**Kick-off: tracked stair-climbing chair**

Care services and ambulance transport firms need to move people who cannot walk up and down buildings without a lift. Today two or more staff carry them. We want a battery-powered tracked chair that carries a seated passenger on straight stairs with one attendant. We expect to sell 300 a year.

**Use**
- Passenger up to 110 kg, secured at trunk and legs.
- Stairs up to 35°, risers up to 180 mm, nosings up to 320 mm apart along the slope, sometimes wet.
- At least 20 steps a minute going up, fully loaded.
- The attendant must be able to roll the chair on level floors and turn it on landings without lifting it. The attendant may steady it on the stairs.

**Power**
- 12 V supply, 290 W rated input, half an hour of running per charge. The energy store must come out for charging.

**Size and mass**
- In use: at most 1,500 mm long, 480 mm wide and 1,050 mm high.
- Stored in a van or cupboard: at most 1,250 mm long and 600 mm high, with no loose parts.
- At most 60 kg, so that two people can load it.

**Safety**
- It stops and holds on the steepest stair when the attendant lets go or the power fails.
- After a power failure, the attendant must still be able to bring the passenger to a landing.
- It will be assessed to ISO 7176-28.

**Cost**
- Works cost no more than €2,500 at 300 a year. At this volume we cannot write off expensive tooling.

Processes and suppliers are open.

# The design

**1. What the steepest stair asks**

I size for 110 kg of passenger plus the full 60 kg allowed for the chair: 170 kg, or 1,668 N.
- Slope pull at 35°: 1,668 × sin 35° = 957 N.
- Belt friction, taking 0.27 for nylon on acetal: 0.27 × 1,668 × cos 35° = 369 N.
- The drive pulleys have 18 teeth at 19.05 mm, a pitch radius of 54.6 mm. Torque: 1,326 N × 0.0546 m = 72 N m.

Two nosings must always bear, or the chair rocks over each step. That takes at least 2 × 320 = 640 mm of flat belt. The drive shaft and the tail's corner are 707 mm apart.

The tail rises at 55° to an idler whose axis is 204 mm above the floor. A 180 mm nosing therefore meets the belt below that axis, and the cleats can pull the chair up.

**2. One motor for both belts**

Two motors would steer the chair. But either belt may have to pull alone, so neither motor could be smaller. The second motor and brake add 4.1 kg before their reducer, plus a second set of controls. Mass and cost decide for one motor, and the attendant steers.

**3. Spur gears, because of the 290 W**

At 131°/s the shaft delivers 72 N m × 2.29 rad/s = 165 W.
- A worm reducer at about 60% efficiency, with a motor at 69%, would draw about 400 W.
- Three spur stages at about 92% draw about 260 W.

The stages are 77/13, 67/14 and 47/12, together 111:1. A 200 W motor giving 0.79 N m at 2,430 rpm yields 0.79 × 111 × 0.92 = 81 N m, rated at 80. The current limiter allows a peak of 150 N m.

- **Last gear stage:** 150 N m / 0.047 m = 3,190 N on teeth of module 2, 22 mm wide. With a form factor of 3 that is about 220 MPa, so the gears are case-hardened 16MnCr5.
- **Output bearing 6005:** one belt pulling alone at rated torque gives 1,466 N. The overhang raises it to 1,466 × 171/124 = 2.0 kN, before gear force and belt tension, against a rating of about 11 kN.
- **Pulley key:** if one belt takes the whole peak, 15,000 N / (2.5 × 26 mm) = 231 MPa. On 6061-T6, which yields near 276 MPa, that would leave little margin. The brake holds through this hub, so the drive pulleys are 7075-T6, which yields above 400 MPa but costs more.

Spur gears do not hold a load, so a spring-applied 2 N m brake sits on the input shaft. It holds 2 × 111 = 222 N m at the pulleys, against the 52 N m of slope pull. A hand crank fits the motor's tail. Going down, it turns against the brake with at most 2 N m / 0.065 m = 31 N at the grip, so the chair is never released.

**4. Wheels that give way to a nosing**

Floor wheels must reach below the belts. Fixed there, they would lift the belts off the nosings. Each side therefore has two 100 mm wheels on a rocker that swings 17° one way and 45° the other. The wheels are 144 mm apart, so a nosing lifts one at a time. At its stop the rear wheel still reaches 7 mm below the belts' backs, so it can lift the tail that far as it passes a nosing; the grip there is to be tested.

The wheels sit outside the belts and set the width, 417 mm over their screws. An S355 channel of 40 × 29 × 2.5 mm joins the rocker pivots. Half of 1,668 N acting 108 mm outboard gives 90 N m, about 100 MPa at the channel's free edges beside its cable hole.

The pivots lie close behind the loaded chair's centre of mass, so the attendant can tip the nose up and turn. The price is a small margin against tipping backwards. A red stand is kicked down behind the wheels while the passenger gets in or waits.

**5. A seat that sinks in one movement**

A lift-off back is a loose part. A back on a fixed hinge would fold onto the raised knee roll, which would need its own release. Instead the back's hinge rides on acetal blocks in two channel rails. Sliding it 453 mm forward lowers back and knees together.

- A latch with four teeth, 36 mm apart, catches a back let go up to 108 mm short of open. The tooth faces are undercut by 10°, so load draws them in.
- A hook holds the folded position.
- The back frame is 25 × 2.5 mm S355 tube. A 40 × 20 × 3 mm cross tube carries the hinge lugs, and 3 mm gussets at its ends take its twist into the rails.
- A cloth sling hangs between a head roll and a knee roll. Three bands hold chest, lap and legs.

**6. Power that fails to a stop**

290 W at 12 V is 24 A. Half an hour takes 12 Ah. A sealed 17 Ah lead-acid block gives only some 0.6 × 17 = 10 Ah at the one-hour rate. I therefore choose a 17 Ah lithium iron phosphate block that can deliver 45 A and gives nearly all its charge at 24 A, with a charge gauge to match. It costs more, but weighs about 2.3 kg instead of 5.6 kg. Its case slides out to the left.

Going down at 185 mm/s, the load drives the motor as a generator with about (957 − 369) N × 0.185 m/s = 109 W, and a full lithium block may refuse that current: the board must then send it through a resistor, or the chair speeds up. Wet belts may rub far less, so the resistor must take the whole slope pull: 957 N × 0.185 m/s = 177 W. This need is still missed: the resistor's size and the way its heat gets out have to be worked out.

A 40 A breaker protects the pack, and the board limits the motor to 45 A. Brake current passes through the key, the stop button and a hold-to-run button, so opening any of them sets the brake.

Power leads are 6 mm². The control cable passes through the axle beam near its neutral axis, then is tied to seat rail, stay and back rail so that it follows the fold.

**7. Making 300 a year without large tools**

- **Frame plates, rails and boxes:** laser-cut and folded steel; the frames are then welded and powder-coated. Most bends have an inside radius equal to the sheet's thickness.
- **Seat links:** steel tube with ends pressed flat, some carried on by curved laser-cut ends.
- **Gear case:** sand-cast A356. It needs draft and 2 mm of machining stock. A die would not pay back.
- **Gears and their shafts:** turned, with the teeth hobbed and the bearing seats ground.
- **Pulleys:** turned and milled 6061-T6 (drive pulleys 7075-T6), with pressed steel flanges.
- **Wear strips:** acetal, bent hot at the corner and tips.
- **Bought:** belts, motor, brake, wheels, bearings, seals, battery, switches and crank.

**8. Assembly and service**

1. Weld and coat the frames. Fit wear strips and bushes.
2. Put wheels and bearings on the gear shafts, mesh the train and slide it into the left case half. Close the case and fit the motor.
3. Shim the reducer between the nose plates. Fit the relay box.
4. Fit the idler axle, pulleys and belts. The axle's fork gives 12 mm of slack, then jack screws tension each belt.
5. Fit rockers and wheels, then the upper frame on eight M6 screws with shims. Add stand, brake and cover.
6. Pin on the back, stay, legs and struts. Fit the sling, then the pack.

The motor's cross pin sits in an open slot, so once the drive unit is lifted out of the frame, the motor comes off without opening the gear case. Belts change from the side once the jack screws are slack and the cover, the outer flanges and the rocker are off.

**9. Check against the brief**

The resistor in section 6 and the changes under the table aren't in the model yet. All of them hold up its release.

| Target | Verdict |
|---|---|
| 110 kg passenger | To be tested: drive and axle beam are calculated, the seat needs a proof load |
| 35° stair | Torque met, 72 of 80 N m; grip on wet nosings to be tested |
| 180 mm risers, 320 mm nosing spacing | Spacing met only with the handle held, 707 mm flat run; mounting a 180 mm first step, with the idler axis at 204 mm, to be tested |
| 20 steps a minute | Met: 125 mm/s gives 23 |
| 12 V, 290 W | Not shown yet: about 260 W for the motor and 12 W for the brake leave 6%, on assumed friction and efficiencies; the input must be measured on a loaded climb, and belt friction cut if it is over |
| Half an hour | Met by calculation, 12 of the lithium block's 17 Ah; to be tested |
| Size in use | Met as drawn: about 1,325 × 417 × 920 mm of 1,500 × 480 × 1,050 mm; to be checked again with the longer flat run |
| Stored size, no loose parts | No loose parts: nothing comes off to fold it, and the crank clips to the frame. Estimated 1,110 × 520 mm as drawn, of 1,250 × 600 mm; to be tested once belts and frame have grown |
| 60 kg | Estimated 45 to 50 kg; to be weighed |
| Stop and hold | Brake torque met by calculation, 222 against 52 N m; balance with the handle let go missed until the flat run is longer, then to be tested with grip and stopping distance |
| Reach a landing without power | Missed by one attendant, who can't wind the crank and hold the handle; to be tested with the longer flat run and the changed crank: it needs about 100 turns a step, which is slow |
| Rolling and turning by one attendant | To be tested |
| Passenger secured | Three bands; to be tested |
| ISO 7176-28 | To be tested |
| €2,500 | Not costed; one motor, folded sheet and sand castings serve it, but suppliers' prices and works' hours have to be added up before release |

These weak spots can't stay:
- On its wheels the loaded chair tips back at an estimated 11°, or 4° with a reclining passenger. The stand protects it only when down. The rocker pivots must move back, how far to be worked out for the reclining passenger; the nose will be harder to lift.
- The wheels have no brake. The rear pair must get parking brakes set by foot; how their levers ride on the rockers and stay clear of the stairs has to be worked out.
- On stairs the weight passes behind the upper nosing for part of each step, so the attendant must keep hold of the handle. The flat run must always reach 320 mm uphill of the weight's line; how much longer that makes belts and frame has to be worked out.
- At the bottom of its turn the crank's grip clears a nosing by only 80 − 65 − 6 − 8 = 1 mm, which leaves no room for fingers. The crank needs a ratchet or a higher drive, still to be designed.

design.py (build123d, millimetres) builds the pieces and their assembly, and ends with product, the parts list, where each made piece names the folder of its shop programs. Part 1 of 4:

FILE: design.py
"""Tracked stair-climbing chair: two rubber belts on one geared motor, under a sling seat that slides flat."""
from functools import cache
from math import asin, atan2, cos, degrees, dist, hypot, pi, radians, sin, sqrt, tan

from build123d import *


# Places on the chassis are (x, z): x forward from the drive shaft, z up from the tips of the belts' cleats.
SIDES = (-1, 1)  # right, left
DRIVE_Z = 71
IDLER = (-784, 188)
HIP, KNEE, FOOT, STAY_FOOT = (-646, 238), (-462, 500), (0, 259), (-917, 307)

# Belts: 19.05 inner pitch, 1981.2 long
BELT_PITCH, BELT_TEETH, PULLEY_TEETH = 19.05, 104, 18
BELT_Y, BELT_W = 109, 50
PITCH_R = BELT_PITCH * PULLEY_TEETH / (2 * pi)
LAND_R, TOOTH_R, BACK_R = 53.6, 50.6, 63  # on a pulley: the belt's inner face, its teeth's tips, its back, on which a stair's nosing bears
TOOTH_D, GROOVE_D, GROOVE_R = 9.4, 10, 55.4
CLEAT_BASE, CLEAT_TIP, CLEAT_BLEND, CLEAT_END = 16, 3, (28, 4), 5  # the blend at its root, width and height; its ends slope in
TAIL_ANGLE, CORNER_R = 55, 41  # the corner's radius under the teeth

# Track frame
STRIP_T, STRIP_W = 4, 48
STRIP_SCREWS_X, STRIP_SCREW_TAIL, STRIP_SINK_D = (-84, -250, -455, -575, -698), 40, 10.6
GUIDE_T, GUIDE_W, GUIDE_LIP_Z, GUIDE_FRONT, GUIDE_TAIL, GUIDE_RELIEF = 2.5, 60, 14, -70, 68, 5  # the lips end 6 above the nosings
SKI_R, SKI_ANGLE, SKI_FRONT, SKI_TAIL = 27, 30, 6, 12  # the tips of guide and strip: their radius under the teeth, their turn, their straight ends
GUIDE_TOP = DRIVE_Z - TOOTH_R + STRIP_T + GUIDE_T
SIDE_T, SIDE_Y, SIDE_TOP, SIDE_REAR, JOG_X, JOG_Y = 3, 93.5, 56.5, -706, -210, 131.5
RIB_H, RIB_FRONT = SIDE_TOP - GUIDE_TOP, -650
SIDE_HOLES_X, SIDE_HOLE_D = (-410, -308), 5
RATING_X, RATING, RATING_SCREW = -458, (68, 20, 1), 29  # the rating plate on the left side rail
SIDE_Z = (GUIDE_TOP + SIDE_TOP) / 2
CHANNEL_T, CHANNEL_W, CHANNEL_H = 2, 36, 27
BEAM_T, BEAM_W, BEAM_H, BEAM_WAY = 2.5, 40, 29, (48, -13)  # the axle beam, and the cable's way near its neutral axis
PLATE_T, PLATE_Y, PLATE_LOW = 4, 79, 15  # nose and tail plates, their outer face and their lower edge
NOSE_X, NOSE_TOP, NOSE_R = -104, 128, 43
FRONT_HANGER, REAR_HANGER, BOLT_PITCH, BOLT_SLOT = (-71, 113), (-702, 203), 22, 4
HANGER_T, HANGER_EDGE, HANGER_SHIM, NECK_SHIM, WASHER_M6 = 6, 12, 1, 0.5, (6.4, 12, 1.6)  # shims are chosen to fill the gaps of the welded frame
FORK_W, FORK_SLACK = 18.3, 12
JACK_AT, JACK_LUG, JACK_T, JACK_Y, JACK_SEAT, JACK_SEAT_D, JACK_L = 34, 22, 10, 64, 9, 10, 50
M4_CLEAR, M5_CLEAR, M6_CLEAR, M8_CLEAR = 4.5, 5.5, 6.6, 9

# Floor wheels
ROCKER_X, ROCKER_Y, ROCKER_T, ROCKER_DROP = -680, 155, 6, 6  # the pivot lies 50 behind a full load's centre of mass
ROCKER_SWING = (-17, 45)  # front wheel up, rear wheel up: each in turn gives way to a passing nosing
WHEEL_R, WHEEL_W, WHEEL_Y, WHEEL_ARMS, WHEEL_RIM_R = 50, 32, 185, (124, -20), 31
WHEEL_AXLE_D, WHEEL_HUB_L, WHEEL_THREAD = 12, 34, 15
ROCKER_PIN_D, ROCKER_TUBE_D, ROCKER_TUBE_Y, PLAIN_BUSH = 15, 22, (62, 148), (15, 17, 17, 23, 1)
CRADLE_Y, CRADLE_LOW, CRADLE_HIGH = 68, -19, 6
PEG_D, PEG_AT, PEG_ANGLE, PEG_PLAY, ROCKER_STOP_Y = 10, 26, 15, 0.8, 144
CLIP_GROOVE, CLIP_D, CLIP_T = 12, 23, 1.3  # DIN 6799 12
TILT = degrees(asin((WHEEL_R + ROCKER_DROP - SIDE_Z) / -ROCKER_X))  # the wheels lift the tail; the nose rests on the belts

# Reducer: three spur stages, 111 to 1. Lengths run along y.
GEAR_LINE, GEAR_SHIFT, BACKLASH = 3.5, 0.4, 0.06  # backlash in modules
STAGE_1, STAGE_2, STAGE_3 = (1, 13, 77), (1.25, 14, 67), (2, 12, 47)  # module, pinion, wheel
THIRD_X = -STAGE_3[0] * sum(STAGE_3[1:]) / 2
SECOND_X = THIRD_X - STAGE_2[0] * sum(STAGE_2[1:]) / 2
MOTOR_X = SECOND_X - STAGE_1[0] * sum(STAGE_1[1:]) / 2
FACE_1, FACE_2, FACE_3 = (44, 54), (27, 41), (2, 24)  # the wheels' faces; each pinion is 1 wider a side
B6005, B6002, B6000, B6202 = (25, 47, 12), (15, 32, 9), (10, 26, 8), (15, 35, 11)
OUTPUT_SEAL, INPUT_SEAL = (24, 35, 7), (10, 22, 4)
CASE_R, CASE_MOTOR_R, CASE_WALL, CASE_FLOOR, CASE_PAD, CASE_DRAFT, CASE_STOCK = 55, 48, 4.5, 8, 5, 1.5, 2
JOINT_Y, GASKET_T, FLOOR_Y = 12, 0.5, {-1: -2, 1: 58}
NECK_R, NECK_ROOM_R, NECK_IN, NECK_Y, SPIGOT_D = 40, 36.5, 53, PLATE_Y - PLATE_T - NECK_SHIM, 40
OUTPUT_SEAT_Y, END_PLAY = 56, 0.3
MOUNT_R, MOUNT_ANGLES, MOUNT_DEPTH = 31, (15, 165, 225, 315), 16.5
EAR_R, EAR_OUT, EAR_H, EAR_THREAD = 6.5, 1, {-1: 23, 1: 17}, 13  # the ears stay inside the belts' backs
DOWEL_DEPTH, DOWEL_SLOT, BRAKE_DEPTH, SPOT_FACE, SPOT_D, PAD_CLEAR_R = 7, 1, 10.5, 2.5, 13, 43  # the rear dowel's slot is so much longer than wide
MOTOR_D, MOTOR_L, MOTOR_CAP, MOTOR_SPIGOT, MOTOR_PCD = 92, 90, (66, 22), 40, 76
MOTOR_SHAFT_D, MOTOR_SHAFT_END, MOTOR_TAIL, MOTOR_PLUG_D = 10, 10, 15, 12
SLEEVE_D, SLEEVE_Y, SLEEVE_SLOT, DRIVE_PIN_Y = 20, (-8, 16), (4.2, 8), -3.5  # the slot takes the cross pin of the motor's shaft
CRANK_D, CRANK_HEX, CRANK_LEG, CRANK_ARM, CRANK_GRIP, CRANK_UP = 7, 6, 100, 65, (12, 55), 7.5
BRAKE_D, BRAKE_L, BRAKE_EAR_L, BRAKE_PCD, BRAKE_ANGLES, BRAKE_SHAFT_END = 64, 38, 32, 72, (30, 150, 270), 91
# DIN 6885 A keys: shaft, width, height, length, depth in the shaft, depth in the hub, middle along y
OUTPUT_KEY, PULLEY_KEY = (26, 8, 7, 28, 4, 3.3, 8), (20, 6, 6, 32, 3.5, 2.8, BELT_Y)
SECOND_KEY, FIRST_KEY, BRAKE_KEY = (17, 5, 5, 14, 3, 2.3, 35.5), (12, 4, 4, 10, 2.5, 1.8, 51), (10, 3, 3, 12, 1.8, 1.4, 82)
OUTPUT_COLLAR_D, OUTPUT_HUB, OUTPUT_END, OUTPUT_THREAD = 30, (42, -8), 141, (16, 1.5)
HOLES_1, HOLES_2, HOLES_3 = (6, 16, 23), (6, 18, 25), (8, 16, 30)  # lightening holes in the wheels: count, diameter, radius
PRESS, SLIP, LEAD_IN, SEAT_FIT, JOURNAL_FIT, DOWEL_FIT = 0.03, 0.04, 0.5, 0.01, 0.01, 0.02  # journals m5; seats H7 in the case, where the outer rings slide, and M7 in the idlers

# Pulleys
PULLEY_W, DISH, DISH_R, HUB_HOLE_D = 52, 7, 38, 43
PULLEY_CORE = PULLEY_W / 2 - DISH
FLANGE_R, FLANGE_T, FLANGE_SCREW_R, FLANGE_THREAD = 61, 1.5, 30, 12
WINDOW_SPAN, WINDOW_R, SPOKE_W, SPOKES, SPOKE_ANGLE = (23, 45), 6.5, 12, 4, 45  # windows from hub to rim, behind the flanges
AXLE_D, AXLE_FORK_D, AXLE_THREAD, IDLER_CAP = 22, 18, 16, (24, 6)

# Seat rails. Places on them are (u, w): u forward along their top, w up from it.
RAIL_Z, RAIL_SLOPE, RAIL_H, RAIL_W, RAIL_T, RAIL_REAR = 175, 7, 32, 22, 2.5, -912
RAIL_MID = -RAIL_H / 2
SLIDE_U, SLIDE_TRAVEL, SLIDE_AXLE_D, SLIDE_PIN_Y = -804, 453, 14, 52.5
BLOCK_H, BLOCK_R, BLOCK_Y, BLOCK_NOSE, SLIDE_PIN_HOLES = 26.5, 3, (48.5, 75.5), 22, (4.1, 4)
STOP_SIZE = 16
LATCH_U, LATCH_SHAFT_D, LATCH_T, LATCH_LIFT, LATCH_TAIL, LATCH_KEEL = -870, 16, 6, 12, (72, 14), -23
LATCH_PLAY, LATCH_BITE, LATCH_UNDERCUT, LATCH_SPACER = 0.8, 6, 10, (19, 1.2)
LATCH_TEETH, LATCH_PITCH, LATCH_RAMP = 4, 36, 25
RAIL_HOLES = ((LATCH_U, LATCH_SHAFT_D + 0.3), (SLIDE_U, SLIDE_AXLE_D + 1))
SPRING_W, SPRING_END, SPRING_D, SPRING_WIRE, SPRING_COILS, SPRING_FREE = 24, 14, 10, 1.4, 20, 44
SPRING_HOLE_D, SPRING_WEB = 4, 3  # the lever's hole, and the web behind it that the spring's hook closes round
SPRING_HOLE = (SPRING_END + SPRING_WEB + SPRING_HOLE_D / 2, SPRING_W)
HOOK_REACH, HOOK_Y, HOOK_BRACKET = 68, 30, (-28, 22)  # from the folded slide axle to the hook's pivot; its bracket's face and ends
LUG_T, LUG_R, STAY_LUG_Y = 3, 13, 92
FOOT_PLATE_T, FOOT_PLATE_Y, FOOT_PLATE_LOW, GUSSET, GUSSET_LAND = 2, 150, -8, (34, 11), 8
FOOT_POST_T, FOOT_POST_SPAN = 6, (-24, 70)
HAND_HOLE = (132, 24, 50)  # length, width, height over the rails
LOOP_T, LOOP_W, LOOP_Y, LOOP_REACH, LOOP_SPAN, BUFFER_W, BUFFER = 3, 20, 80, 50, (3, 66), 48, (16, 6)
COVER_T, COVER_Y, COVER_FRONT, SKIRT_U, SKIRT_W = 1.2, 152, -14, (-24, -413), (-60, -108)
NOTCH_U, NOTCH_Y, TIP_U = -290, 62, -463
COVER_SCREWS_U, COVER_SCREW_Y, BRACKET_W, BRACKET_T = (-70, -270), 140, 25, 4
SKIRT_SLOT, SKIRT_PLUG = (-248, -58, 28, 8), (-346, -84, 8)
REST_U, REST_L, REST_OUT, REST_W, REST_T = -62, 42, 14, (-16, -72), 2

# Stand: a red leg that is kicked down behind the wheels while the passenger gets in or waits, and stowed under the idler axle for the stairs
STAND_PIVOT, STAND_TOE, STAND_KNEE, STAND_W, STAND_T, STAND_Y, STAND_SWING = (-885, -50), (-706, 82), 125, 26, 5, 38, 72
STAND_SHIM, STAND_POSTS, STAND_POST, STAND_GROOVE = (12.1, 18, 0.5), (32, 85), (8, 30), (5, 3)  # the spring's posts on lug and leg
STAND_SPRING_Y, STAND_SPRING_D, STAND_WIRE, STAND_COILS, STAND_FREE = 19, 12, 1.6, 33, 72

# Seat pivots: a flanged bush is screwed tight to the inner link, and the outer link turns on it
BUSH_D, BUSH_L, BUSH_FLANGE, BUSH_BORE, EYE_D, NYLON_T = 12, 6, (17, 1.2), 8.2, 12.25, 2.5
LINK_OUT = NYLON_T + 0.1 + LUG_T / 2
TUBE_WALL, BACK_WALL, BACK_D, LINK_D, STAY_D = 1.5, 2.5, 25, 22, 16
EYE_RIM, VENT_D, VENT_AT, PLUG_L, PLUG_FLANGE, WELD_CHAMFER = 0.3, 3, 0.25, 16, 2, 1

# Back frame. Places on it are (s, n): s up along its rails from the hip, n square to them, toward the passenger.
BACK_SLOPE, BACK_Y, BACK_L, BACK_BEND_R, BACK_FLAT = 42.5, 189.5, 815, 60, 56
BACK_FACE = BACK_Y + BACK_WALL
LINK_Y = BACK_FACE + LINK_OUT
STAY_TOP, HEAD = (462, -26), (820, 101)
POST_T, POST_W, POST_ANGLE = 5, 30, 40
CROSS_S, CROSS_TUBE, CROSS_Y, BACK_LUG_T, BACK_LUG_Y = 128, (40, 20, 3), BACK_Y - LUG_T / 2, 5, 45
CROSS_GUSSET_L, CROSS_GUSSET_LAND = 80, 5  # along the back rail, and round the cross tube's end for the weld
BAR_S, BAR = 745, (25, 4)
HEAD_R, HEAD_FOAM_Y, HEAD_CAP_L = 28, 168, 18
STAY_CRANK, STAY_BEND_R, STAY_FLAT, STAY_PLATE, STAY_PLATE_T = (62, 182), 32, 30, (100, 145), 2

# Knee struts and leg rails, measured from the knee
STRUT_SLOPE, STRUT_FLAT, STRUT_L, STRUT_ELBOW, STRUT_BEND_R = 62.5, 62, 262, 288, 45
LEG_SLOPE, LEG_Y, LEG_L, LEG_ELBOW, LEG_BEND_R, SHORT_FLAT = 32.5, 171, 444, 470, 60, 6
BOSS_D, BOSS_Y = 25, 159
KNEE_R, KNEE_FOAM_Y = 36, 152
FOOT_FACE = LEG_Y - LINK_OUT

# Cloth
CLOTH_T, SEAM_GAP, SLING_Y = 1, 0.05, 152
SLING_NECK, SLING_SHOULDER_S, SLING_HIP, SLING_THIGH = 52, 622, (235, 165), (-596, 503, 90)
UNDER_FLAP, FLAP_DIP = 25, 5  # a band's under flap ends so far from the other rail, and so many layers down
BAND_END = -70  # on the empty chair a trunk band's over flap runs on round the right rail, to here behind the back
TAPE_W, TAPE_L, TAPE_IN = 100, 225, 10  # hook-and-loop tape
THREAD_W, THREAD_T, HEM, SLEEVE_SEAM, ZIGZAGS, PATCH = 1, 0.4, 15, 34, 8, (130, 110)
CHEST_BAND, LAP_BAND, LEG_BAND, LEG_FLAP = (492, 642), (219, 411), (95, 268), 31
STRAP_Y, STRAP_W, STRAP_END = 100, 20, (132, -66)
PAYLOAD_KG, SEAT_POINT = 110, (-716, 345)  # the passenger, in the hollow of the sling

# Battery pack and tray
SHEET_T, PILOT_D, SMALL_PILOT_D = 1.2, 3.3, 2.3
PACK_X, PACK_W, PACK_Y, PACK_H = -587, 186, (-118, 128), 83
BATTERY, BATTERY_Y, PAD = (181, 167, 77), 25, (150, 120, 5)  # 12 V 17 Ah block, lying
STOP_ANGLE, STOP_PAD, STOP_SQUEEZE = (100, 12, 30), (96, 24, 5), 1.5  # the pads take blocks of 165 to 169
LID_FLANGE, LID_SCREW_X, LID_SCREW_DOWN = 18, 72, 11
HANDLE_T, HANDLE_W, HANDLE_SCREW_X, HANDLE_Z, HANDLE_OUT = 2, 16, 68, 52, 30
TRAY_T, TRAY_GAP, TRAY_Y, TRAY_SIDE, TRAY_END, TRAY_CREST = 2, 1.5, (-123, 133), 20, 32, (86, 50)
TRAY_WINDOW, PACK_STOP = (-38, 76, 150), (100, 4, 6)  # from and to along x, across; length, thickness, height
HOOP_W, HOOP_Y, HOOP_TOP = 20, -111, 148
TRAY_LIP, TRAY_FLARE = 20, 30  # length and angle of the lips that lead the pack in between the sides
CONTACT_Z, CONTACT_NOSE, CONTACT_SCREWS_X = 30, (26, 14), (18, 25)  # above the pack's floor; socket's, plug's
HOOD = (50, 18, 32)
BREAKER_AT, CATCH_AT = (-66, 48), (-78, 21)
BREAKER, BREAKER_D, BREAKER_TAB = (30, 15, 33), 12, (8, 10)  # its body and bush; its tabs, from the middle and long

# Relay box and switch box
RELAY_X, RELAY_W, RELAY_Y, RELAY_H, RELAY_TRAY, RELAY_SCREW = -406, 80, 94, 93, 64, (-24, 31)
RELAY_FIX_Y, BOARD, BOARD_HOLES, STANDOFF_H = 30, (66, 166, 1.6), (27, 76), 10
# Each lead rises from its terminal, crosses over the relays and leaves by the far wall
BOARD_TERMINALS = {"plus": (25, -60), "minus": (25, -44), "motor a": (-24, -29), "motor b": (-24, 16), "brake": (-26, 62), "thermostat": (-26, -64), "control": (26, 54)}
TERMINAL_Z, RELAY_ENTRY_Z, WAY_D, STRIP_BLOCK, STRIP_FIX = 21, 50, 12, (12, 36, 29), 21
SWITCH_S, SWITCH_BOX, SWITCH_FIX_Y, PANEL_D = 735, (76, 140, 52), 45, 16  # it ends 30 short of the handle
KEY_AT, GAUGE_AT, STRIP_AT = (-11, 48), (-16, 8), (-12, -38)  # on the panel, y to the right
STOP_Z, THUMB_AT = 22, (19, 20)  # the stop button faces the attendant, and a drive button lies under each thumb
CHANNELS_X = (-240, RELAY_X)

# Control cable, and its ties on the left seat rail, stay and back rail
LEAD_D = 5  # power and brake leads
CORD_D, TIE_U, TIE_X, TIE_S, TIE_W, TIE_T = 7, -892, 160, 652, 4.8, 1
CORD_AT_RAIL, CORD_AT_STAY, CORD_AT_BACK = (66, -35.6), (-11.6, 0), (6, -16.5)


# Geometry

def polar(length, angle, start=(0, 0)):
    return start[0] + length * cos(radians(angle)), start[1] + length * sin(radians(angle))


def local(point, origin, angle):
    """A chassis point in a frame at origin whose first axis rises at angle."""
    return polar(dist(point, origin), degrees(atan2(point[1] - origin[1], point[0] - origin[0])) - angle)


def on_rail(u, w):
    return polar(w, 90 - RAIL_SLOPE, polar(u, -RAIL_SLOPE, (0, RAIL_Z)))


def on_back(s, n):
    return polar(n, 90 - BACK_SLOPE, polar(s, 180 - BACK_SLOPE, HIP))


def tangents(circles):
    """Start, end and heading of the straights between circles (x, y, r); r is positive for a left turn."""
    runs = []
    for (ax, ay, ar), (bx, by, br) in zip(circles, circles[1:]):
        way = degrees(atan2(by - ay, bx - ax) - asin(max(-1, min(1, (br - ar) / hypot(bx - ax, by - ay)))))
        runs.append((polar(ar, way - 90, (ax, ay)), polar(br, way - 90, (bx, by)), way))
    return runs


def course(circles, offset=0, closed=False):
    """The straights and arcs that run round the circles, shifted to the right by offset."""
    circles = [(x, y, r + offset) for x, y, r in circles]
    runs, edges = tangents(circles + circles[:1] * closed), []
    for (start, end, way), after in zip(runs, runs[1:] + [runs[0] if closed else None]):
        if dist(start, end) > 1e-4:
            edges.append(Edge.make_line(start, end))
        if after and dist(end, after[0]) > 1e-4:
            edges.append(Edge.make_tangent_arc(end, polar(1, way), after[0]))
    return edges


def corners(points):
    """The circles that round those corners (x, y, r) which have a radius."""
    circles = []
    for a, p, b in zip(points[-1:] + points[:-1], points, points[1:] + points[:1]):
        if len(p) == 2:
            circles.append((*p, 0))
            continue
        way = degrees(atan2(p[1] - a[1], p[0] - a[0]))
        turn = (degrees(atan2(b[1] - p[1], b[0] - p[0])) - way + 180) % 360 - 180
        r = p[2] if turn > 0 else -p[2]
        circles.append((*polar(r / cos(radians(turn / 2)), way + turn / 2 + 90, p[:2]), r))
    return circles


def outline(*points):
    """A face with these corners; a third number rounds the corner."""
    return Face(Wire(course(corners(list(points)), closed=True)))


def hull(*circles):
    return Face(Wire(course(list(circles), closed=True)))


def ribbon(circles, width):
    """A face of even width along a course."""
    left, right = course(circles, -width / 2), course(circles, width / 2)
    return Face(Wire([*left, Edge.make_line(left[-1] @ 1, right[-1] @ 1), *right, Edge.make_line(right[0] @ 0, left[0] @ 0)]))


def folded(t, *points):
    """The section of sheet t thick along these mid-line points; bends have an inside radius of t unless they give one."""
    bends = [(*p[:2], (p[2] if len(p) > 2 else t) + t / 2) for p in points[1:-1]]
    return ribbon(corners([points[0], *bends, points[-1]]), t)


def trough(t, low, high, floor, rim, far_rim=None):
    """A U of sheet by its outside: from low to high across, from its floor to its rim."""
    mid = floor + (t / 2 if rim > floor else -t / 2)
    return folded(t, (low + t / 2, rim), (low + t / 2, mid), (high - t / 2, mid), (high - t / 2, rim if far_rim is None else far_rim))


def stepped(*steps, bore=0, edge=LEAD_IN):
    """Half the section of a turned piece with a plain bore: steps are (diameter, from, to), and their outer edges are chamfered."""
    points = []
    for k, (d, start, end) in enumerate(steps):
        for z, way, other in ((start, 1, steps[k - 1] if k else None), (end, -1, steps[k + 1] if k + 1 < len(steps) else None)):
            chamfered = other is None and edge
            points += [(d / 2 - edge, z), (d / 2, z + way * edge)][::way] if chamfered else [(d / 2, z)]
    start, end, r = steps[0][1], steps[-1][2], bore / 2
    inner = [(r + edge, end), (r, end - edge), (r, start + edge), (r + edge, start)] if bore and edge else [(r, end), (r, start)]
    return outline(*points, *inner)


def toothed(module, teeth, shift):
    """The face of a gear as a 20 degree hob cuts it, with a gap on +X."""
    pitch_r, tip, pressure = module * teeth / 2, 0.25 * module, radians(20)
    half = module * (pi / 4 + BACKLASH / 2)
    low = (shift - 1.25) * module + tip
    nose = half + (low - shift * module) * tan(pressure) - tip / cos(pressure)

    def cut(u, v, normal):
        along = -v / tan(normal)
        return polar(hypot(pitch_r + v, along), degrees(atan2(along, pitch_r + v) - (along - u) / pitch_r))

    root = [cut(nose + tip * cos(a), low - tip * sin(a), a) for a in map(radians, (89.9, 70, 52, 38, 28, 20))]
    first, outer, base = low - tip * sin(pressure), pitch_r + module * (1 + shift), pitch_r * cos(pressure)
    last = (sqrt(outer**2 - base**2) - pitch_r * sin(pressure)) * sin(pressure)
    flank = [cut(half + (v - shift * module) * tan(pressure), v, pressure) for v in (first + (last - first) * k / 5 for k in range(6))]
    flank[0] = root[-1]
    step, corner = 360 / teeth, degrees(atan2(flank[-1][1], flank[-1][0]))
    edges = [Edge.make_spline([Vector(x, y * side) for x, y in run]) for side in SIDES for run in (root, flank)]
    edges += [Edge.make_line((root[0][0], -root[0][1]), root[0]), Edge.make_three_point_arc(flank[-1], polar(outer, step / 2), polar(outer, step - corner))]
    return Face(Wire([edge.rotate(Axis.Z, step * k) for k in range(teeth) for edge in edges]))


def pinion(stage):
    return stage[0], stage[1], GEAR_SHIFT


def wheel(stage):
    return stage[0], stage[2], -GEAR_SHIFT


def flat_w(d, wall=TUBE_WALL):
    """The width of a tube pressed flat."""
    return pi * (d - wall) / 2 + wall


def level(z):
    return Plane.XY.offset(z)


def beside(y):
    return Plane.XZ.offset(-y)


def across(x):
    return Plane.YZ.offset(x)


# Worked-out places
TAIL_WAY = 180 - TAIL_ANGLE
CORNER_Z = DRIVE_Z - TOOTH_R + CORNER_R
_tail = polar(TOOTH_R - CORNER_R, TAIL_WAY + 90, IDLER)
CORNER = (_tail[0] + (_tail[1] - CORNER_Z) / tan(radians(TAIL_ANGLE)), CORNER_Z)
BELT_COURSE = [(0, DRIVE_Z, TOOTH_R), (*IDLER, TOOTH_R), (*CORNER, CORNER_R)]
FOOT_U, FOOT_W = local(FOOT, (0, RAIL_Z), -RAIL_SLOPE)
STAY_U, STAY_W = local(STAY_FOOT, (0, RAIL_Z), -RAIL_SLOPE)
RAIL_FRONT = FOOT_U - FOOT_PLATE_T / 2
SLIDE = on_rail(SLIDE_U, RAIL_MID)
_slide = local(SLIDE, HIP, 180 - BACK_SLOPE)
SLIDE_S, SLIDE_N = _slide[0], -_slide[1]
STAY_HEAD = on_back(*STAY_TOP)
STAY_L = dist(STAY_FOOT, STAY_HEAD)
STAY_ANGLE = degrees(atan2(STAY_HEAD[1] - STAY_FOOT[1], STAY_HEAD[0] - STAY_FOOT[0]))
STAY_Y = STAY_LUG_Y + LINK_OUT
HOOK_U = SLIDE_U + SLIDE_TRAVEL + HOOK_REACH
STAND_AT = on_rail(*STAND_PIVOT)
STAND_SLOPE = degrees(atan2(IDLER[1] - STAND_AT[1], IDLER[0] - STAND_AT[0]) - asin((STAND_W + AXLE_D) / 2 / dist(IDLER, STAND_AT)))  # stowed, it lies against the idler axle
STAND_ANCHOR = polar(STAND_POSTS[0], STAND_SLOPE + RAIL_SLOPE - STAND_SWING / 2 + 180, STAND_PIVOT)  # the spring passes its dead centre at half swing
STAND_SPRING = (on_rail(*STAND_ANCHOR), polar(STAND_POSTS[1], STAND_SLOPE, STAND_AT))
STAND_SPRING_L = dist(*STAND_SPRING) - STAND_POST[0]
HANGER_Y = PLATE_Y - PLATE_T - HANGER_SHIM
FRONT_BOLTS, REAR_BOLTS = ([(x + side * BOLT_PITCH / 2, z) for side in SIDES] for x, z in (FRONT_HANGER, REAR_HANGER))
RATING_HOLES_X = [RATING_X + side * RATING_SCREW for side in SIDES]
TRAY_TOP = SIDE_TOP + TRAY_T
TRAY_W = PACK_W + 2 * (TRAY_GAP + TRAY_T)
PAD_Y = {side: FLOOR_Y[side] + side * (CASE_FLOOR + CASE_PAD) for side in SIDES}
CASE_JOINT = {-1: JOINT_Y, 1: JOINT_Y + GASKET_T}
MOUNT_HOLES = [polar(MOUNT_R, -angle - GEAR_LINE) for angle in MOUNT_ANGLES]
MOTOR_HOLES = [(MOTOR_X, side * MOTOR_PCD / 2) for side in SIDES]
BRAKE_HOLES = [polar(BRAKE_PCD / 2, angle, (MOTOR_X, 0)) for angle in BRAKE_ANGLES]
FLANGE_HOLES = [polar(FLANGE_SCREW_R, SPOKE_ANGLE + 360 / SPOKES * k) for k in range(SPOKES)]


def wheel_holes(holes):
    count, _, r = holes
    return [polar(r, 360 / count * (k + 0.5)) for k in range(count)]


def case_ear(x=None, side=0, angle=0):
    """The place of an ear: on a flank at x, or at an angle round one end of the case."""
    if x is not None:
        return x, side * (CASE_R + (CASE_MOTOR_R - CASE_R) * x / MOTOR_X + EAR_OUT)
    return polar(CASE_R + EAR_OUT, angle) if abs(angle) < 90 else polar(CASE_MOTOR_R + EAR_OUT, angle, (MOTOR_X, 0))


SCREW_EARS = [case_ear(angle=30), case_ear(angle=-40), case_ear(-50, -1), case_ear(-125, -1), case_ear(angle=180), case_ear(-80, 1)]
DOWEL_EARS = [case_ear(angle=0), case_ear(-130, 1)]
DOWEL_LINE = degrees(atan2(DOWEL_EARS[1][1] - DOWEL_EARS[0][1], DOWEL_EARS[1][0] - DOWEL_EARS[0][0]))


def on_tail(along, inward):
    """A point on the tail: along it from the corner's end, and inward from the belt's teeth."""
    return polar(along, TAIL_WAY, polar(CORNER_R - inward, TAIL_WAY + 90, CORNER))


def guide_course(inward, front, tail):
    return [(*on_tail(tail, inward), 0), (*CORNER, CORNER_R - inward), (front, DRIVE_Z - TOOTH_R + inward, 0)]


def ski_course(inward):
    """The course of guide and strip. Both ends turn in, so that the teeth ride up on them when a nosing presses the belt into the gap at a pulley."""
    tail, front, r = on_tail(GUIDE_TAIL + GUIDE_RELIEF, SKI_R), (GUIDE_FRONT + GUIDE_RELIEF, DRIVE_Z - TOOTH_R + SKI_R), SKI_R - inward
    tail_tip = polar(SKI_TAIL, TAIL_WAY - SKI_ANGLE, polar(r, TAIL_WAY - SKI_ANGLE + 90, tail))
    front_tip = polar(SKI_FRONT, SKI_ANGLE, polar(r, SKI_ANGLE - 90, front))
    return [(*tail_tip, 0), (*tail, r), (*CORNER, CORNER_R - inward), (*front, r), (*front_tip, 0)]


def strip_screws(inward):
    """Planes at the wear strip's screws, looking out at the belt."""
    flat = [Plane((x, 0, DRIVE_Z - TOOTH_R + inward), x_dir=(0, 1, 0), z_dir=(0, 0, -1)) for x in STRIP_SCREWS_X]
    (x, z), (dx, dz) = on_tail(STRIP_SCREW_TAIL, inward), polar(1, TAIL_WAY + 90)
    return flat + [Plane((x, 0, z), x_dir=(0, 1, 0), z_dir=(dx, 0, dz))]


# Track frame

@cache
def make_belt_guide():
    half, lip = GUIDE_W / 2, GUIDE_TOP - GUIDE_LIP_Z
    (x, z), (dx, dz) = on_tail(GUIDE_RELIEF, STRIP_T + GUIDE_T), polar(1, TAIL_WAY)
    tail = Plane((x, 0, z), x_dir=(0, -1, 0), z_dir=(dx, 0, dz))
    with BuildPart() as guide:
        with BuildSketch(Plane.XZ):
            add(ribbon(ski_course(STRIP_T + GUIDE_T / 2), GUIDE_T))
        extrude(amount=half - 2.5 * GUIDE_T, both=True)
        with BuildSketch(across(GUIDE_FRONT)):
            add(trough(GUIDE_T, -half, half, GUIDE_TOP, GUIDE_LIP_Z))
        extrude(amount=CORNER[0] + GUIDE_RELIEF - GUIDE_FRONT)
        with BuildSketch(tail):
            add(trough(GUIDE_T, -half, half, 0, -lip))
        extrude(amount=GUIDE_TAIL - GUIDE_RELIEF)
        with Locations(*strip_screws(STRIP_T)):
            Hole(M4_CLEAR / 2, 2 * GUIDE_T)
    return guide.part


@cache
def make_wear_strip():
    with BuildPart() as strip:
        with BuildSketch(Plane.XZ):
            add(ribbon(ski_course(STRIP_T / 2), STRIP_T))
        extrude(amount=STRIP_W / 2, both=True)
        with Locations(*strip_screws(0)):
            CounterSinkHole(M4_CLEAR / 2, STRIP_SINK_D / 2, 2 * STRIP_T, 90)
    return strip.part


@cache
def make_side_rail():
    with BuildPart() as rail:
        with BuildSketch():
            add(folded(SIDE_T, (SIDE_REAR, SIDE_Y), (JOG_X, SIDE_Y), (JOG_X, JOG_Y), (NOSE_X, JOG_Y)))
        extrude(amount=SIDE_TOP - SIDE_Z, both=True)
        with BuildSketch(beside(SIDE_Y)):
            for x, d in ((ROCKER_X, ROCKER_TUBE_D + 0.2), *((x, SIDE_HOLE_D) for x in SIDE_HOLES_X), *((x, 3) for x in RATING_HOLES_X)):  # M3
                with Locations((x, 0)):
                    Circle(d / 2)
        extrude(amount=SIDE_T, both=True, mode=Mode.SUBTRACT)
    return rail.part


@cache
def make_rating_plate():
    with BuildPart() as plate:
        with BuildSketch():
            RectangleRounded(*RATING[:2], 2)
            with GridLocations(2 * RATING_SCREW, 0, 2, 1):
                Circle(1.7, mode=Mode.SUBTRACT)
        extrude(amount=RATING[2])
    return plate.part


@cache
def make_tail_rib():
    """Doubles the side rail at the rocker tube, and carries it on round the corner, behind the tail that mounts the first step."""
    with BuildPart() as rib:
        with BuildSketch(Plane.XZ):
            add(ribbon(guide_course(STRIP_T + GUIDE_T + RIB_H / 2, RIB_FRONT, GUIDE_TAIL - 2), RIB_H))
            with Locations((ROCKER_X, SIDE_Z)):
                Circle(ROCKER_TUBE_D / 2 + 0.1, mode=Mode.SUBTRACT)
        extrude(amount=SIDE_T / 2, both=True)
    return rib.part


@cache
def make_cross_channel():
    with BuildPart() as channel:
        with BuildSketch(Plane.XZ):
            add(trough(CHANNEL_T, -CHANNEL_W / 2, CHANNEL_W / 2, 0, -CHANNEL_H))
        extrude(amount=SIDE_Y - SIDE_T / 2, both=True)
        with GridLocations(0, 2 * RELAY_FIX_Y, 1, 2):
            Hole(M4_CLEAR / 2, CHANNEL_T)
    return channel.part


@cache
def make_axle_beam():
    with BuildPart() as beam:
        with BuildSketch(Plane.XZ):
            add(trough(BEAM_T, -BEAM_W / 2, BEAM_W / 2, 0, -BEAM_H))
        extrude(amount=SIDE_Y - SIDE_T / 2, both=True)
        with BuildSketch(Plane.YZ):
            with Locations(BEAM_WAY):
                Circle(WAY_D / 2)
        extrude(amount=BEAM_W, both=True, mode=Mode.SUBTRACT)
    return beam.part


def nose_plate(side):
    bend, mid, low, slot = NOSE_X + 2 * PLATE_T, PLATE_Y - PLATE_T / 2, PLATE_LOW, SPIGOT_D / 2 + 0.1
    rim, shoulder = JOG_Y + SIDE_T / 2, DRIVE_Z + 22
    with BuildPart() as plate:
        with BuildSketch(level(GUIDE_TOP)):
            add(folded(PLATE_T, (bend + 6, mid), (NOSE_X + PLATE_T / 2, mid), (NOSE_X + PLATE_T / 2, rim)))
        extrude(amount=NOSE_TOP - GUIDE_TOP)
        with BuildSketch(across(NOSE_X)):
            Polygon((rim, SIDE_TOP), (rim, NOSE_TOP), (PLATE_Y + 20, NOSE_TOP), align=None)
        extrude(amount=PLATE_T, mode=Mode.SUBTRACT)
        with BuildSketch(beside(mid)):
            add(outline((bend + 2, low), (GUIDE_FRONT + 10, low, 8), (-30, DRIVE_Z - NOSE_R, 10), (NOSE_R, DRIVE_Z - NOSE_R, 36), (NOSE_R, shoulder, 6),
                        (-44, shoulder, 4), (-48, NOSE_TOP, 8), (bend + 2, NOSE_TOP)))
            with Locations((0, DRIVE_Z + NOSE_R)):
                SlotCenterToCenter(2 * NOSE_R, 2 * slot, rotation=90, mode=Mode.SUBTRACT)
            with Locations(*FRONT_BOLTS):
                Circle(M6_CLEAR / 2, mode=Mode.SUBTRACT)
            with Locations(*(polar(MOUNT_R, angle, (0, DRIVE_Z)) for angle in MOUNT_ANGLES)):
                Circle(M8_CLEAR / 2, mode=Mode.SUBTRACT)
        extrude(amount=PLATE_T / 2, both=True)
        if side < 0:
            mirror(about=Plane.XZ, mode=Mode.REPLACE)
    return plate.part


@cache
def make_nose_plate_left():
    return nose_plate(1)


@cache
def make_nose_plate_right():
    return nose_plate(-1)


@cache
def make_tail_plate():
    front, under, fork = ROCKER_X - BEAM_W / 2, SIDE_TOP - BEAM_H - 0.2, lambda along, out: polar(out, TAIL_WAY + 90, polar(along, TAIL_WAY, IDLER))
    jaw = [(front + BEAM_W, PLATE_LOW), (front + BEAM_W, under), (front, under), (front, SIDE_TOP), (front + 9, SIDE_TOP)]  # round the axle beam
    with BuildPart() as plate:
        with BuildSketch(Plane.XZ):
            add(outline(*jaw, (-699, 105, 20), (-737, 166, 10), (-700, 182, 10), (-668, 171, 6), (-659, 190, 6), (-674, 215, 8),
                        (*fork(18, -32), 8), (*fork(18, 32), 8), (*on_tail(GUIDE_TAIL, -8), 20), (CORNER[0] - 26, PLATE_LOW, 40)))
            with Locations(fork(20 - FORK_SLACK, 0)):
                SlotCenterToCenter(40, FORK_W, rotation=TAIL_WAY, mode=Mode.SUBTRACT)
            with Locations(*REAR_BOLTS):
                SlotCenterToCenter(BOLT_SLOT, M6_CLEAR, mode=Mode.SUBTRACT)
        extrude(amount=PLATE_T / 2, both=True)
    return plate.part


@cache
def make_jack_lug():
    with BuildPart() as lug:
        Box(JACK_LUG, JACK_LUG, JACK_T)
        Hole(4)  # M8
    return lug.part


@cache
def make_rocker_tube():
    with BuildPart() as tube:
        with BuildSketch(Plane.XZ):
            add(stepped((ROCKER_TUBE_D, *ROCKER_TUBE_Y), bore=PLAIN_BUSH[1]))
        revolve(axis=Axis.Z)
    return tube.part


@cache
def make_rocker_cradle():
    """Carries the inner end of the rocker tube on the walls of the axle beam."""
    half, seat = BEAM_W / 2 - BEAM_T - 0.1, ROCKER_TUBE_D / 2 + 0.1
    with BuildPart() as cradle:
        with BuildSketch(Plane.XZ):
            add(outline((-half, CRADLE_HIGH), (-half, CRADLE_LOW, 5), (half, CRADLE_LOW, 5), (half, CRADLE_HIGH)))
            with Locations((0, seat)):
                SlotCenterToCenter(2 * seat, 2 * seat, rotation=90, mode=Mode.SUBTRACT)
        extrude(amount=SIDE_T / 2, both=True)
    return cradle.part


@cache
def make_rocker_stop():
    """The ends of its slot stop the rocker's peg."""
    short, rim = degrees(PEG_PLAY / 2 / PEG_AT), PEG_D / 2 + 6.5
    low, high = (PEG_ANGLE + TILT - angle - side * short for angle, side in zip(ROCKER_SWING, (1, -1)))
    with BuildPart() as stop:
        with BuildSketch(Plane.XZ):
            add(hull((0, 0, ROCKER_TUBE_D / 2 + 7), *((*polar(PEG_AT, angle), rim) for angle in (high, (low + high) / 2, low))))
            Circle(ROCKER_TUBE_D / 2 + 0.1, mode=Mode.SUBTRACT)
            SlotArc(Edge.make_circle(PEG_AT, start_angle=high, end_angle=low), PEG_D + PEG_PLAY, mode=Mode.SUBTRACT)
        extrude(amount=ROCKER_T / 2, both=True)
    return stop.part


@cache
def make_battery_tray():
    half, inner, (rear, front), lips = TRAY_W / 2, TRAY_W / 2 - 2.5 * TRAY_T, TRAY_Y, HOOP_Y + HOOP_W / 2 + TRAY_T
    with BuildPart() as tray:
        with BuildSketch(beside(rear + 1.5 * TRAY_T)):
            add(trough(TRAY_T, -half, half, -TRAY_T, TRAY_SIDE - TRAY_T))
        extrude(amount=rear - front + 3 * TRAY_T)
        with BuildSketch(beside(lips)):
            wall = [(half - TRAY_T / 2, TRAY_SIDE - 2 * TRAY_T), (half - TRAY_T / 2, TRAY_SIDE + 1)]
            add(folded(TRAY_T, *wall, polar(TRAY_LIP, 90 - TRAY_FLARE, wall[1])))
            mirror(about=Plane.YZ)
        extrude(amount=lips - front + 1.5 * TRAY_T)
        with BuildSketch(Plane.YZ):
            add(trough(TRAY_T, rear - TRAY_T, front + TRAY_T, -TRAY_T, TRAY_END - TRAY_T))
        extrude(amount=inner, both=True)
        with BuildSketch(beside(rear)):
            crest, high = TRAY_CREST[0] / 2, TRAY_CREST[1] - TRAY_T
            add(outline((-crest, TRAY_SIDE), (crest, TRAY_SIDE), (crest, high, 4), (-crest, high, 4)))
        extrude(amount=TRAY_T)
        with BuildSketch(beside(rear)):
            with Locations((0, CONTACT_Z)):
                RectangleRounded(CONTACT_NOSE[0] + 0.6, CONTACT_NOSE[1] + 0.6, 1)
                with GridLocations(2 * CONTACT_SCREWS_X[0], 0, 2, 1):
                    Circle(1.6)
        extrude(amount=TRAY_T, mode=Mode.SUBTRACT)
        with BuildSketch(beside(front)):
            with Locations(CATCH_AT):
                Circle(3.2)  # for an M5 clinch nut
        extrude(amount=-TRAY_T, mode=Mode.SUBTRACT)
        with BuildSketch():
            start, end, width = TRAY_WINDOW
            with Locations(((start + end) / 2, 0)):
                RectangleRounded(end - start, width, 12)
        extrude(amount=-TRAY_T, mode=Mode.SUBTRACT)
    return tray.part


@cache
def make_pack_stop():
    """The pack drops in behind it, and so stays on its contacts."""
    with BuildPart() as stop:
        Box(*PACK_STOP, align=(Align.CENTER, Align.MAX, Align.MIN))
    return stop.part


@cache
def make_tray_hoop():
    with BuildPart() as hoop:
        with BuildSketch(Plane.XZ):
            add(trough(TRAY_T, -TRAY_W / 2 - TRAY_T, TRAY_W / 2 + TRAY_T, HOOP_TOP - TRAY_TOP, 2 * TRAY_T))
        extrude(amount=HOOP_W / 2, both=True)
    return hoop.part


@cache
def make_socket_hood():
    (width, out, high), t = HOOD, SHEET_T
    with BuildPart() as hood:
        with BuildSketch(level(-high / 2)):
            add(trough(t, -width / 2, width / 2, -out, 0))
        extrude(amount=high - 2.5 * t)
        with BuildSketch(Plane.YZ):
            add(folded(t, (t / 2 - out, 0), (t / 2 - out, high / 2 - t / 2), (0, high / 2 - t / 2)))
        extrude(amount=width / 2 - 2.5 * t, both=True)
    return hood.part


# Reducer

def case_rim(grow=0):
    return hull((0, 0, CASE_R + grow), (MOTOR_X, 0, CASE_MOTOR_R + grow))


def case_ears():
    with BuildSketch(mode=Mode.PRIVATE) as ears:
        with Locations(*SCREW_EARS, *DOWEL_EARS):
            Circle(EAR_R)
    return ears.sketch


def at_level(z):
    return lambda edge: all(abs(v.Z - z) < 1e-4 for v in edge.vertices())


@cache
def case_body(side):
    """The outside of a case half as cast, with its machining stock. Z is the chair's y."""
    rim, back, out = CASE_JOINT[side] - side * CASE_STOCK, FLOOR_Y[side] + side * CASE_FLOOR, (0, 0, side)
    neck = PLATE_Y + CASE_STOCK - abs(back)
    with BuildPart(mode=Mode.PRIVATE) as case:
        with BuildSketch(level(rim)):
            add(case_rim())
        extrude(amount=abs(back - rim), dir=out, taper=CASE_DRAFT)
        fillet(case.edges().filter_by(at_level(back)), 3)
        with BuildSketch(level(back)):
            Circle(NECK_R + neck * tan(radians(CASE_DRAFT)))
        extrude(amount=neck, dir=out, taper=CASE_DRAFT)
        with BuildSketch(level(back)):
            with Locations((MOTOR_X, 0)):
                Circle(CASE_MOTOR_R - 7)
        extrude(amount=CASE_PAD + CASE_STOCK, dir=out, taper=CASE_DRAFT)
        with BuildSketch(level(back)):
            add(hull((MOTOR_X, 0, 21), (0, 0, 21)))
        extrude(amount=CASE_PAD + CASE_STOCK, dir=out, taper=CASE_DRAFT)
        fillet(case.faces().filter_by(at_level(back))[0].inner_wires()[0].edges(), 2)
        with BuildSketch(level(rim)):
            add(case_ears())
        extrude(amount=EAR_H[side] + CASE_STOCK, dir=out, taper=CASE_DRAFT)
        if side < 0:
            with BuildSketch(level(back)):
                with Locations(*MOTOR_HOLES):
                    Circle(5.5)
            extrude(amount=CASE_PAD + CASE_STOCK, dir=out, taper=CASE_DRAFT)
    return case.part


@cache
def case_room(side):
    """The room for the gears, which a sand core forms."""
    rim, floor, out = CASE_JOINT[side] - side * CASE_STOCK, FLOOR_Y[side], (0, 0, side)
    with BuildPart(mode=Mode.PRIVATE) as room:
        with BuildSketch(level(rim)):
            add(case_rim(-CASE_WALL))
        extrude(amount=abs(floor - rim), dir=out, taper=CASE_DRAFT)
        fillet(room.edges().filter_by(at_level(floor)), 3)
        with BuildSketch(level(floor)):
            Circle(NECK_ROOM_R)
        if side < 0:
            extrude(amount=NECK_IN + floor, dir=out, taper=CASE_DRAFT)
            fillet(room.edges().filter_by(at_level(-NECK_IN)), 3)
        else:
            extrude(amount=floor - NECK_IN, dir=(0, 0, -1), taper=10, mode=Mode.SUBTRACT)
            fillet(room.faces().filter_by(at_level(floor))[0].inner_wires()[0].edges(), 2)
    return room.part


def case_bores(side):
    """The machined bores of a case half: x, diameter, and the y at which each ends."""
    floor, play = FLOOR_Y[side], END_PLAY * (side > 0)
    seat = lambda x, bearing: (x, bearing[1] + SEAT_FIT, floor + side * (bearing[2] + play))
    relief = lambda x, bearing: (x, bearing[1] - 7, floor + side * (bearing[2] + 1))
    bores = [(0, B6005[1] + SEAT_FIT, side * (OUTPUT_SEAT_Y + B6005[2] + play)), (0, OUTPUT_SEAL[1], side * PLATE_Y),
             seat(THIRD_X, B6002), relief(THIRD_X, B6002), seat(SECOND_X, B6000), relief(SECOND_X, B6000)]
    return bores + ([seat(MOTOR_X, B6000), (MOTOR_X, INPUT_SEAL[1], PAD_Y[1])] if side > 0 else [(MOTOR_X, MOTOR_SPIGOT, PAD_Y[-1])])


def case_mouths(side):
    """The bores that have a lead-in: x, diameter, the y of the mouth, and the way that it looks."""
    bores = case_bores(side)
    inner = [(x, d, FLOOR_Y[side] if x else side * NECK_IN, -side) for x, d, _ in bores[:8 if side > 0 else 6:2]]
    return inner + [(0, OUTPUT_SEAL[1], side * PLATE_Y, side), (*bores[-1][:2], PAD_Y[side], side)]


def case_half(side):
    joint, floor, out, back = CASE_JOINT[side], FLOOR_Y[side], (0, 0, side), (0, 0, -side)
    with BuildPart() as case:
        add(case_body(side))
        add(case_room(side), mode=Mode.SUBTRACT)

        def bore(z, way, depth, d, *places):
            extrude(Sketch([Face(Wire.make_circle(d / 2, Plane((x, y, z)))) for x, y in places]), depth, way, mode=Mode.SUBTRACT)

        split(bisect_by=Plane((0, 0, joint), z_dir=out))
        split(bisect_by=Plane((0, 0, side * PLATE_Y), z_dir=back))
        with BuildSketch(level(side * NECK_Y)):
            Circle(CASE_R)
            Circle(SPIGOT_D / 2, mode=Mode.SUBTRACT)
        extrude(amount=PLATE_Y - NECK_Y, dir=out, mode=Mode.SUBTRACT)
        with BuildSketch(level(PAD_Y[side])):
            with Locations((MOTOR_X / 2 - CASE_R / 2, 0)):
                Rectangle(CASE_R - MOTOR_X + 2 * CASE_R, 2 * CASE_R)
            Circle(PAD_CLEAR_R, mode=Mode.SUBTRACT)
        extrude(amount=CASE_STOCK, dir=out, mode=Mode.SUBTRACT)
        for x, d, end in case_bores(side):
            bore(joint, out, abs(end - joint), d, (x, 0))
        for x, d, mouth, way in case_mouths(side):
            with Locations(Plane((x, 0, mouth), z_dir=(0, 0, -way))):
                Cone(d / 2 + LEAD_IN, d / 2 - LEAD_IN, 2 * LEAD_IN, align=(Align.CENTER, Align.CENTER, Align.MIN), mode=Mode.SUBTRACT)
        bore(side * NECK_Y, back, MOUNT_DEPTH, 8, *MOUNT_HOLES)  # M8
        bore(joint, out, DOWEL_DEPTH, 5 + side * DOWEL_FIT, *DOWEL_EARS)
        if side > 0:
            with BuildSketch(level(joint)):  # the front dowel places this half; the rear one, in a slot that points at it, only keeps it from turning
                with Locations(DOWEL_EARS[1]):
                    SlotCenterToCenter(DOWEL_SLOT, 5 + DOWEL_FIT, rotation=DOWEL_LINE)
            extrude(amount=DOWEL_DEPTH, mode=Mode.SUBTRACT)
            bore(joint, out, EAR_THREAD, 6, *SCREW_EARS)  # M6
            bore(PAD_Y[1], back, BRAKE_DEPTH, 4, *BRAKE_HOLES)  # M4
        else:
            bore(joint, out, EAR_H[-1], M6_CLEAR, *SCREW_EARS)
            bore(joint - EAR_H[-1] + SPOT_FACE, out, SPOT_FACE + 1, SPOT_D, *SCREW_EARS)
            bore(floor + 1, out, CASE_FLOOR + CASE_PAD + 1, 5, *MOTOR_HOLES)  # M5
    return case.part


@cache
def make_case_right():
    return case_half(-1)


@cache
def make_case_left():
    return case_half(1)


@cache
def make_case_gasket():
    with BuildPart() as gasket:
        with BuildSketch():
            add(case_rim())
            add(case_ears())
            add(case_rim(-CASE_WALL), mode=Mode.SUBTRACT)
            with Locations(*SCREW_EARS, *DOWEL_EARS):
                Circle(M6_CLEAR / 2, mode=Mode.SUBTRACT)
        extrude(amount=GASKET_T)
    return gasket.part


@cache
def make_neck_shim():
    """Slides up round the spigot, between a neck of the case and its nose plate."""
    with BuildPart() as shim:
        with BuildSketch(Plane.XZ):
            Circle(NECK_R)
            with Locations((0, NECK_R)):
                SlotCenterToCenter(2 * NECK_R, SPIGOT_D + 0.5, rotation=90, mode=Mode.SUBTRACT)
            with Locations(*(polar(MOUNT_R, angle) for angle in MOUNT_ANGLES)):
                Circle(M8_CLEAR / 2, mode=Mode.SUBTRACT)
        extrude(amount=NECK_SHIM / 2, both=True)
    return shim.part


def key_seat(key, side=1):
    """The pocket for a key, on the +X side of its shaft."""
    d, width, _, length, depth, _, middle = key
    slot = hull(((length - width) / 2, 0, width / 2), ((width - length) / 2, 0, width / 2))
    return slot.moved(Plane((d / 2 - depth, 0, side * middle), x_dir=(0, 0, 1), z_dir=(1, 0, 0)).location)


def keyway(key):
    d, width, _, _, _, depth, _ = key
    return outline((0, -width / 2), (d / 2 + depth, -width / 2), (d / 2 + depth, width / 2), (0, width / 2))

JOURNAL_END, WHEEL_SEAT_END = OUTPUT_SEAT_Y + B6005[2] + 1, FACE_3[1] - 0.5


@cache
def make_output_shaft():
    """Wheel seat, journals and seal tracks step down, so that nothing is pressed over the next one's face."""
    shoulder, seat, (thread, pitch), journal = BELT_Y - PULLEY_CORE, BELT_Y + PULLEY_CORE - 0.5, OUTPUT_THREAD, B6005[0] + JOURNAL_FIT
    end = [(OUTPUT_SEAL[0], JOURNAL_END, shoulder), (PULLEY_KEY[0] - SLIP, shoulder, seat), (thread - 2.4, seat, seat + 2 * pitch), (thread, seat + 2 * pitch, OUTPUT_END)]
    with BuildPart() as shaft:
        with BuildSketch(Plane.XZ):
            add(stepped(*((d, -b, -a) for d, a, b in end[::-1]), (journal, -JOURNAL_END, -OUTPUT_SEAT_Y), (OUTPUT_COLLAR_D, -OUTPUT_SEAT_Y, OUTPUT_HUB[1]),
                        (OUTPUT_KEY[0], OUTPUT_HUB[1], WHEEL_SEAT_END), (journal, WHEEL_SEAT_END, JOURNAL_END), *end, edge=1.2))
        revolve(axis=Axis.Z)
        for key, side in ((OUTPUT_KEY, 1), (PULLEY_KEY, 1), (PULLEY_KEY, -1)):
            extrude(key_seat(key, side), key[2], mode=Mode.SUBTRACT)
    return shaft.part


@cache
def make_output_spacer():
    with BuildPart() as spacer:
        with BuildSketch(Plane.XZ):
            add(stepped((OUTPUT_COLLAR_D, FACE_3[1], OUTPUT_SEAT_Y), bore=B6005[0] + 0.2))
        revolve(axis=Axis.Z)
    return spacer.part


def gear_wheel(stage, face, key, hub, holes):
    """hub: its diameter, and where it ends beyond the teeth."""
    start, end, r = min(face[0], hub[1]), max(face[1], hub[1]), (key[0] - PRESS) / 2
    with BuildPart() as gear:
        with BuildSketch(Plane.XZ):
            add(stepped((hub[0], start, end), edge=0))
        revolve(axis=Axis.Z)
        extrude(toothed(*wheel(stage)).moved(Pos(0, 0, face[0])), face[1] - face[0], (0, 0, 1))
        with BuildSketch(Plane.XZ):
            Polygon((0, start), (r + LEAD_IN, start), (r, start + LEAD_IN), (r, end - LEAD_IN), (r + LEAD_IN, end), (0, end), align=None)
        revolve(axis=Axis.Z, mode=Mode.SUBTRACT)
        with BuildSketch(level(start)):
            add(keyway(key))
            with Locations(*wheel_holes(holes)):
                Circle(holes[1] / 2)
        extrude(amount=end - start, mode=Mode.SUBTRACT)
    return gear.part


@cache
def make_output_wheel():
    return gear_wheel(STAGE_3, FACE_3, OUTPUT_KEY, OUTPUT_HUB, HOLES_3)


@cache
def make_second_wheel():
    return gear_wheel(STAGE_2, FACE_2, SECOND_KEY, (28, FACE_1[0] - 1), HOLES_2)


@cache
def make_first_wheel():
    return gear_wheel(STAGE_1, FACE_1, FIRST_KEY, (22, FLOOR_Y[1] - 1.5), HOLES_1)


def pinion_shaft(stage, face, bearing, body_d, collar_d, key):
    (right, left), start, end = FLOOR_Y.values(), face[0] - 1, face[1] + 1
    with BuildPart() as shaft:
        with BuildSketch(Plane.XZ):
            add(stepped((bearing[0] + JOURNAL_FIT, right - bearing[2], right), (body_d, right, end), (collar_d, end, end + 2),
                        (key[0], end + 2, left), (bearing[0] + JOURNAL_FIT, left, left + bearing[2])))
        revolve(axis=Axis.Z)
        extrude(toothed(*pinion(stage)).moved(Pos(0, 0, start)), end - start, (0, 0, 1))
        extrude(key_seat(key), key[2], mode=Mode.SUBTRACT)
    return shaft.part


@cache
def make_third_shaft():
    return pinion_shaft(STAGE_3, FACE_3, B6002, 19, 20, SECOND_KEY)


@cache
def make_second_shaft():
    return pinion_shaft(STAGE_2, FACE_2, B6000, 14, 15, FIRST_KEY)


INPUT_JOURNAL_END, SLEEVE_FLOOR = FLOOR_Y[1] + B6000[2], MOTOR_SHAFT_END + 0.5


@cache
def make_input_shaft():
    start, end, neck = FACE_1[0] - 1, FACE_1[1] + 1, 11.2
    with BuildPart() as shaft:
        with BuildSketch(Plane.XZ):
            add(stepped((SLEEVE_D, *SLEEVE_Y), (neck, SLEEVE_Y[1], FLOOR_Y[1]), (B6000[0] + JOURNAL_FIT, FLOOR_Y[1], INPUT_JOURNAL_END), (INPUT_SEAL[0] - SLIP, INPUT_JOURNAL_END, BRAKE_SHAFT_END)))
            r, mouth = MOTOR_SHAFT_D / 2, SLEEVE_Y[0]
            Polygon((0, mouth), (r + LEAD_IN, mouth), (r, mouth + LEAD_IN), (r, SLEEVE_FLOOR), (0, SLEEVE_FLOOR), align=None, mode=Mode.SUBTRACT)
        revolve(axis=Axis.Z)
        extrude(toothed(*pinion(STAGE_1)).moved(Pos(0, 0, start)), end - start, (0, 0, 1))
        extrude(key_seat(BRAKE_KEY), BRAKE_KEY[2], mode=Mode.SUBTRACT)
        with BuildSketch(level(SLEEVE_Y[0])):
            Rectangle(2 * SLEEVE_D, SLEEVE_SLOT[0])
        extrude(amount=SLEEVE_SLOT[1], mode=Mode.SUBTRACT)
    return shaft.part


# Pulleys

def pulley_section(outer, bore):
    """Half the section of a pulley, dished on both faces; bore is the upper half of its inner edge."""
    half = [(outer, PULLEY_W / 2), (DISH_R + DISH + 2.5, PULLEY_W / 2), (DISH_R + 2.5, PULLEY_CORE), *bore]
    return outline(*half, *((r, -z) for r, z in half[::-1]))


def pulley_windows():
    """Between the spokes, which take the flanges' screws."""
    hub, rim = WINDOW_SPAN
    with BuildSketch(mode=Mode.PRIVATE) as windows:
        with Locations(Rot(0, 0, SPOKE_ANGLE)):
            Circle(rim)
            Circle(hub, mode=Mode.SUBTRACT)
            with PolarLocations(rim / 2, SPOKES):
                Rectangle(rim, SPOKE_W, mode=Mode.SUBTRACT)
        fillet(windows.vertices(), WINDOW_R)
    return windows.sketch


def pulley_holes():
    with BuildPart(mode=Mode.PRIVATE) as holes:
        with Locations(*FLANGE_HOLES):
            Cylinder(2.1, 2 * PULLEY_CORE)
            with Locations(*((0, 0, side * (PULLEY_CORE - FLANGE_THREAD / 2)) for side in SIDES)):
                Cylinder(2.5, FLANGE_THREAD)  # M5
        extrude(pulley_windows(), PULLEY_W / 2, both=True)
    return holes.part


@cache
def make_drive_pulley():
    r = PULLEY_KEY[0] / 2
    with BuildPart() as pulley:
        with BuildSketch(Plane.XZ):
            add(pulley_section(LAND_R, [(r + LEAD_IN, PULLEY_CORE), (r, PULLEY_CORE - LEAD_IN)]))
        revolve(axis=Axis.Z)
        with BuildSketch():
            add(keyway(PULLEY_KEY))
            with PolarLocations(GROOVE_R, PULLEY_TEETH, start_angle=90):
                Circle(GROOVE_D / 2)
        extrude(amount=PULLEY_W, both=True, mode=Mode.SUBTRACT)
        add(pulley_holes(), mode=Mode.SUBTRACT)
    return pulley.part


@cache
def make_idler_pulley():
    r, seat = (B6202[1] - SEAT_FIT) / 2, PULLEY_CORE - B6202[2]
    with BuildPart() as pulley:
        with BuildSketch(Plane.XZ):
            add(pulley_section(TOOTH_R, [(r + LEAD_IN, PULLEY_CORE), (r, PULLEY_CORE - LEAD_IN), (r, seat), (r - 3, seat)]))
        revolve(axis=Axis.Z)
        add(pulley_holes(), mode=Mode.SUBTRACT)
    return pulley.part


def flange_course(inner=HUB_HOLE_D / 2, outer=FLANGE_R):
    mid, bend = FLANGE_T / 2, 2.5 * FLANGE_T
    return corners([(inner, mid), (DISH_R, mid, bend), (DISH_R + DISH, DISH + mid, bend), (outer, DISH + mid)])


@cache
def make_pulley_flange():
    with BuildPart() as flange:
        with BuildSketch(Plane.XZ):
            add(ribbon(flange_course(), FLANGE_T))
        revolve(axis=Axis.Z)
        with Locations(*FLANGE_HOLES):
            Hole(M5_CLEAR / 2)
    return flange.part
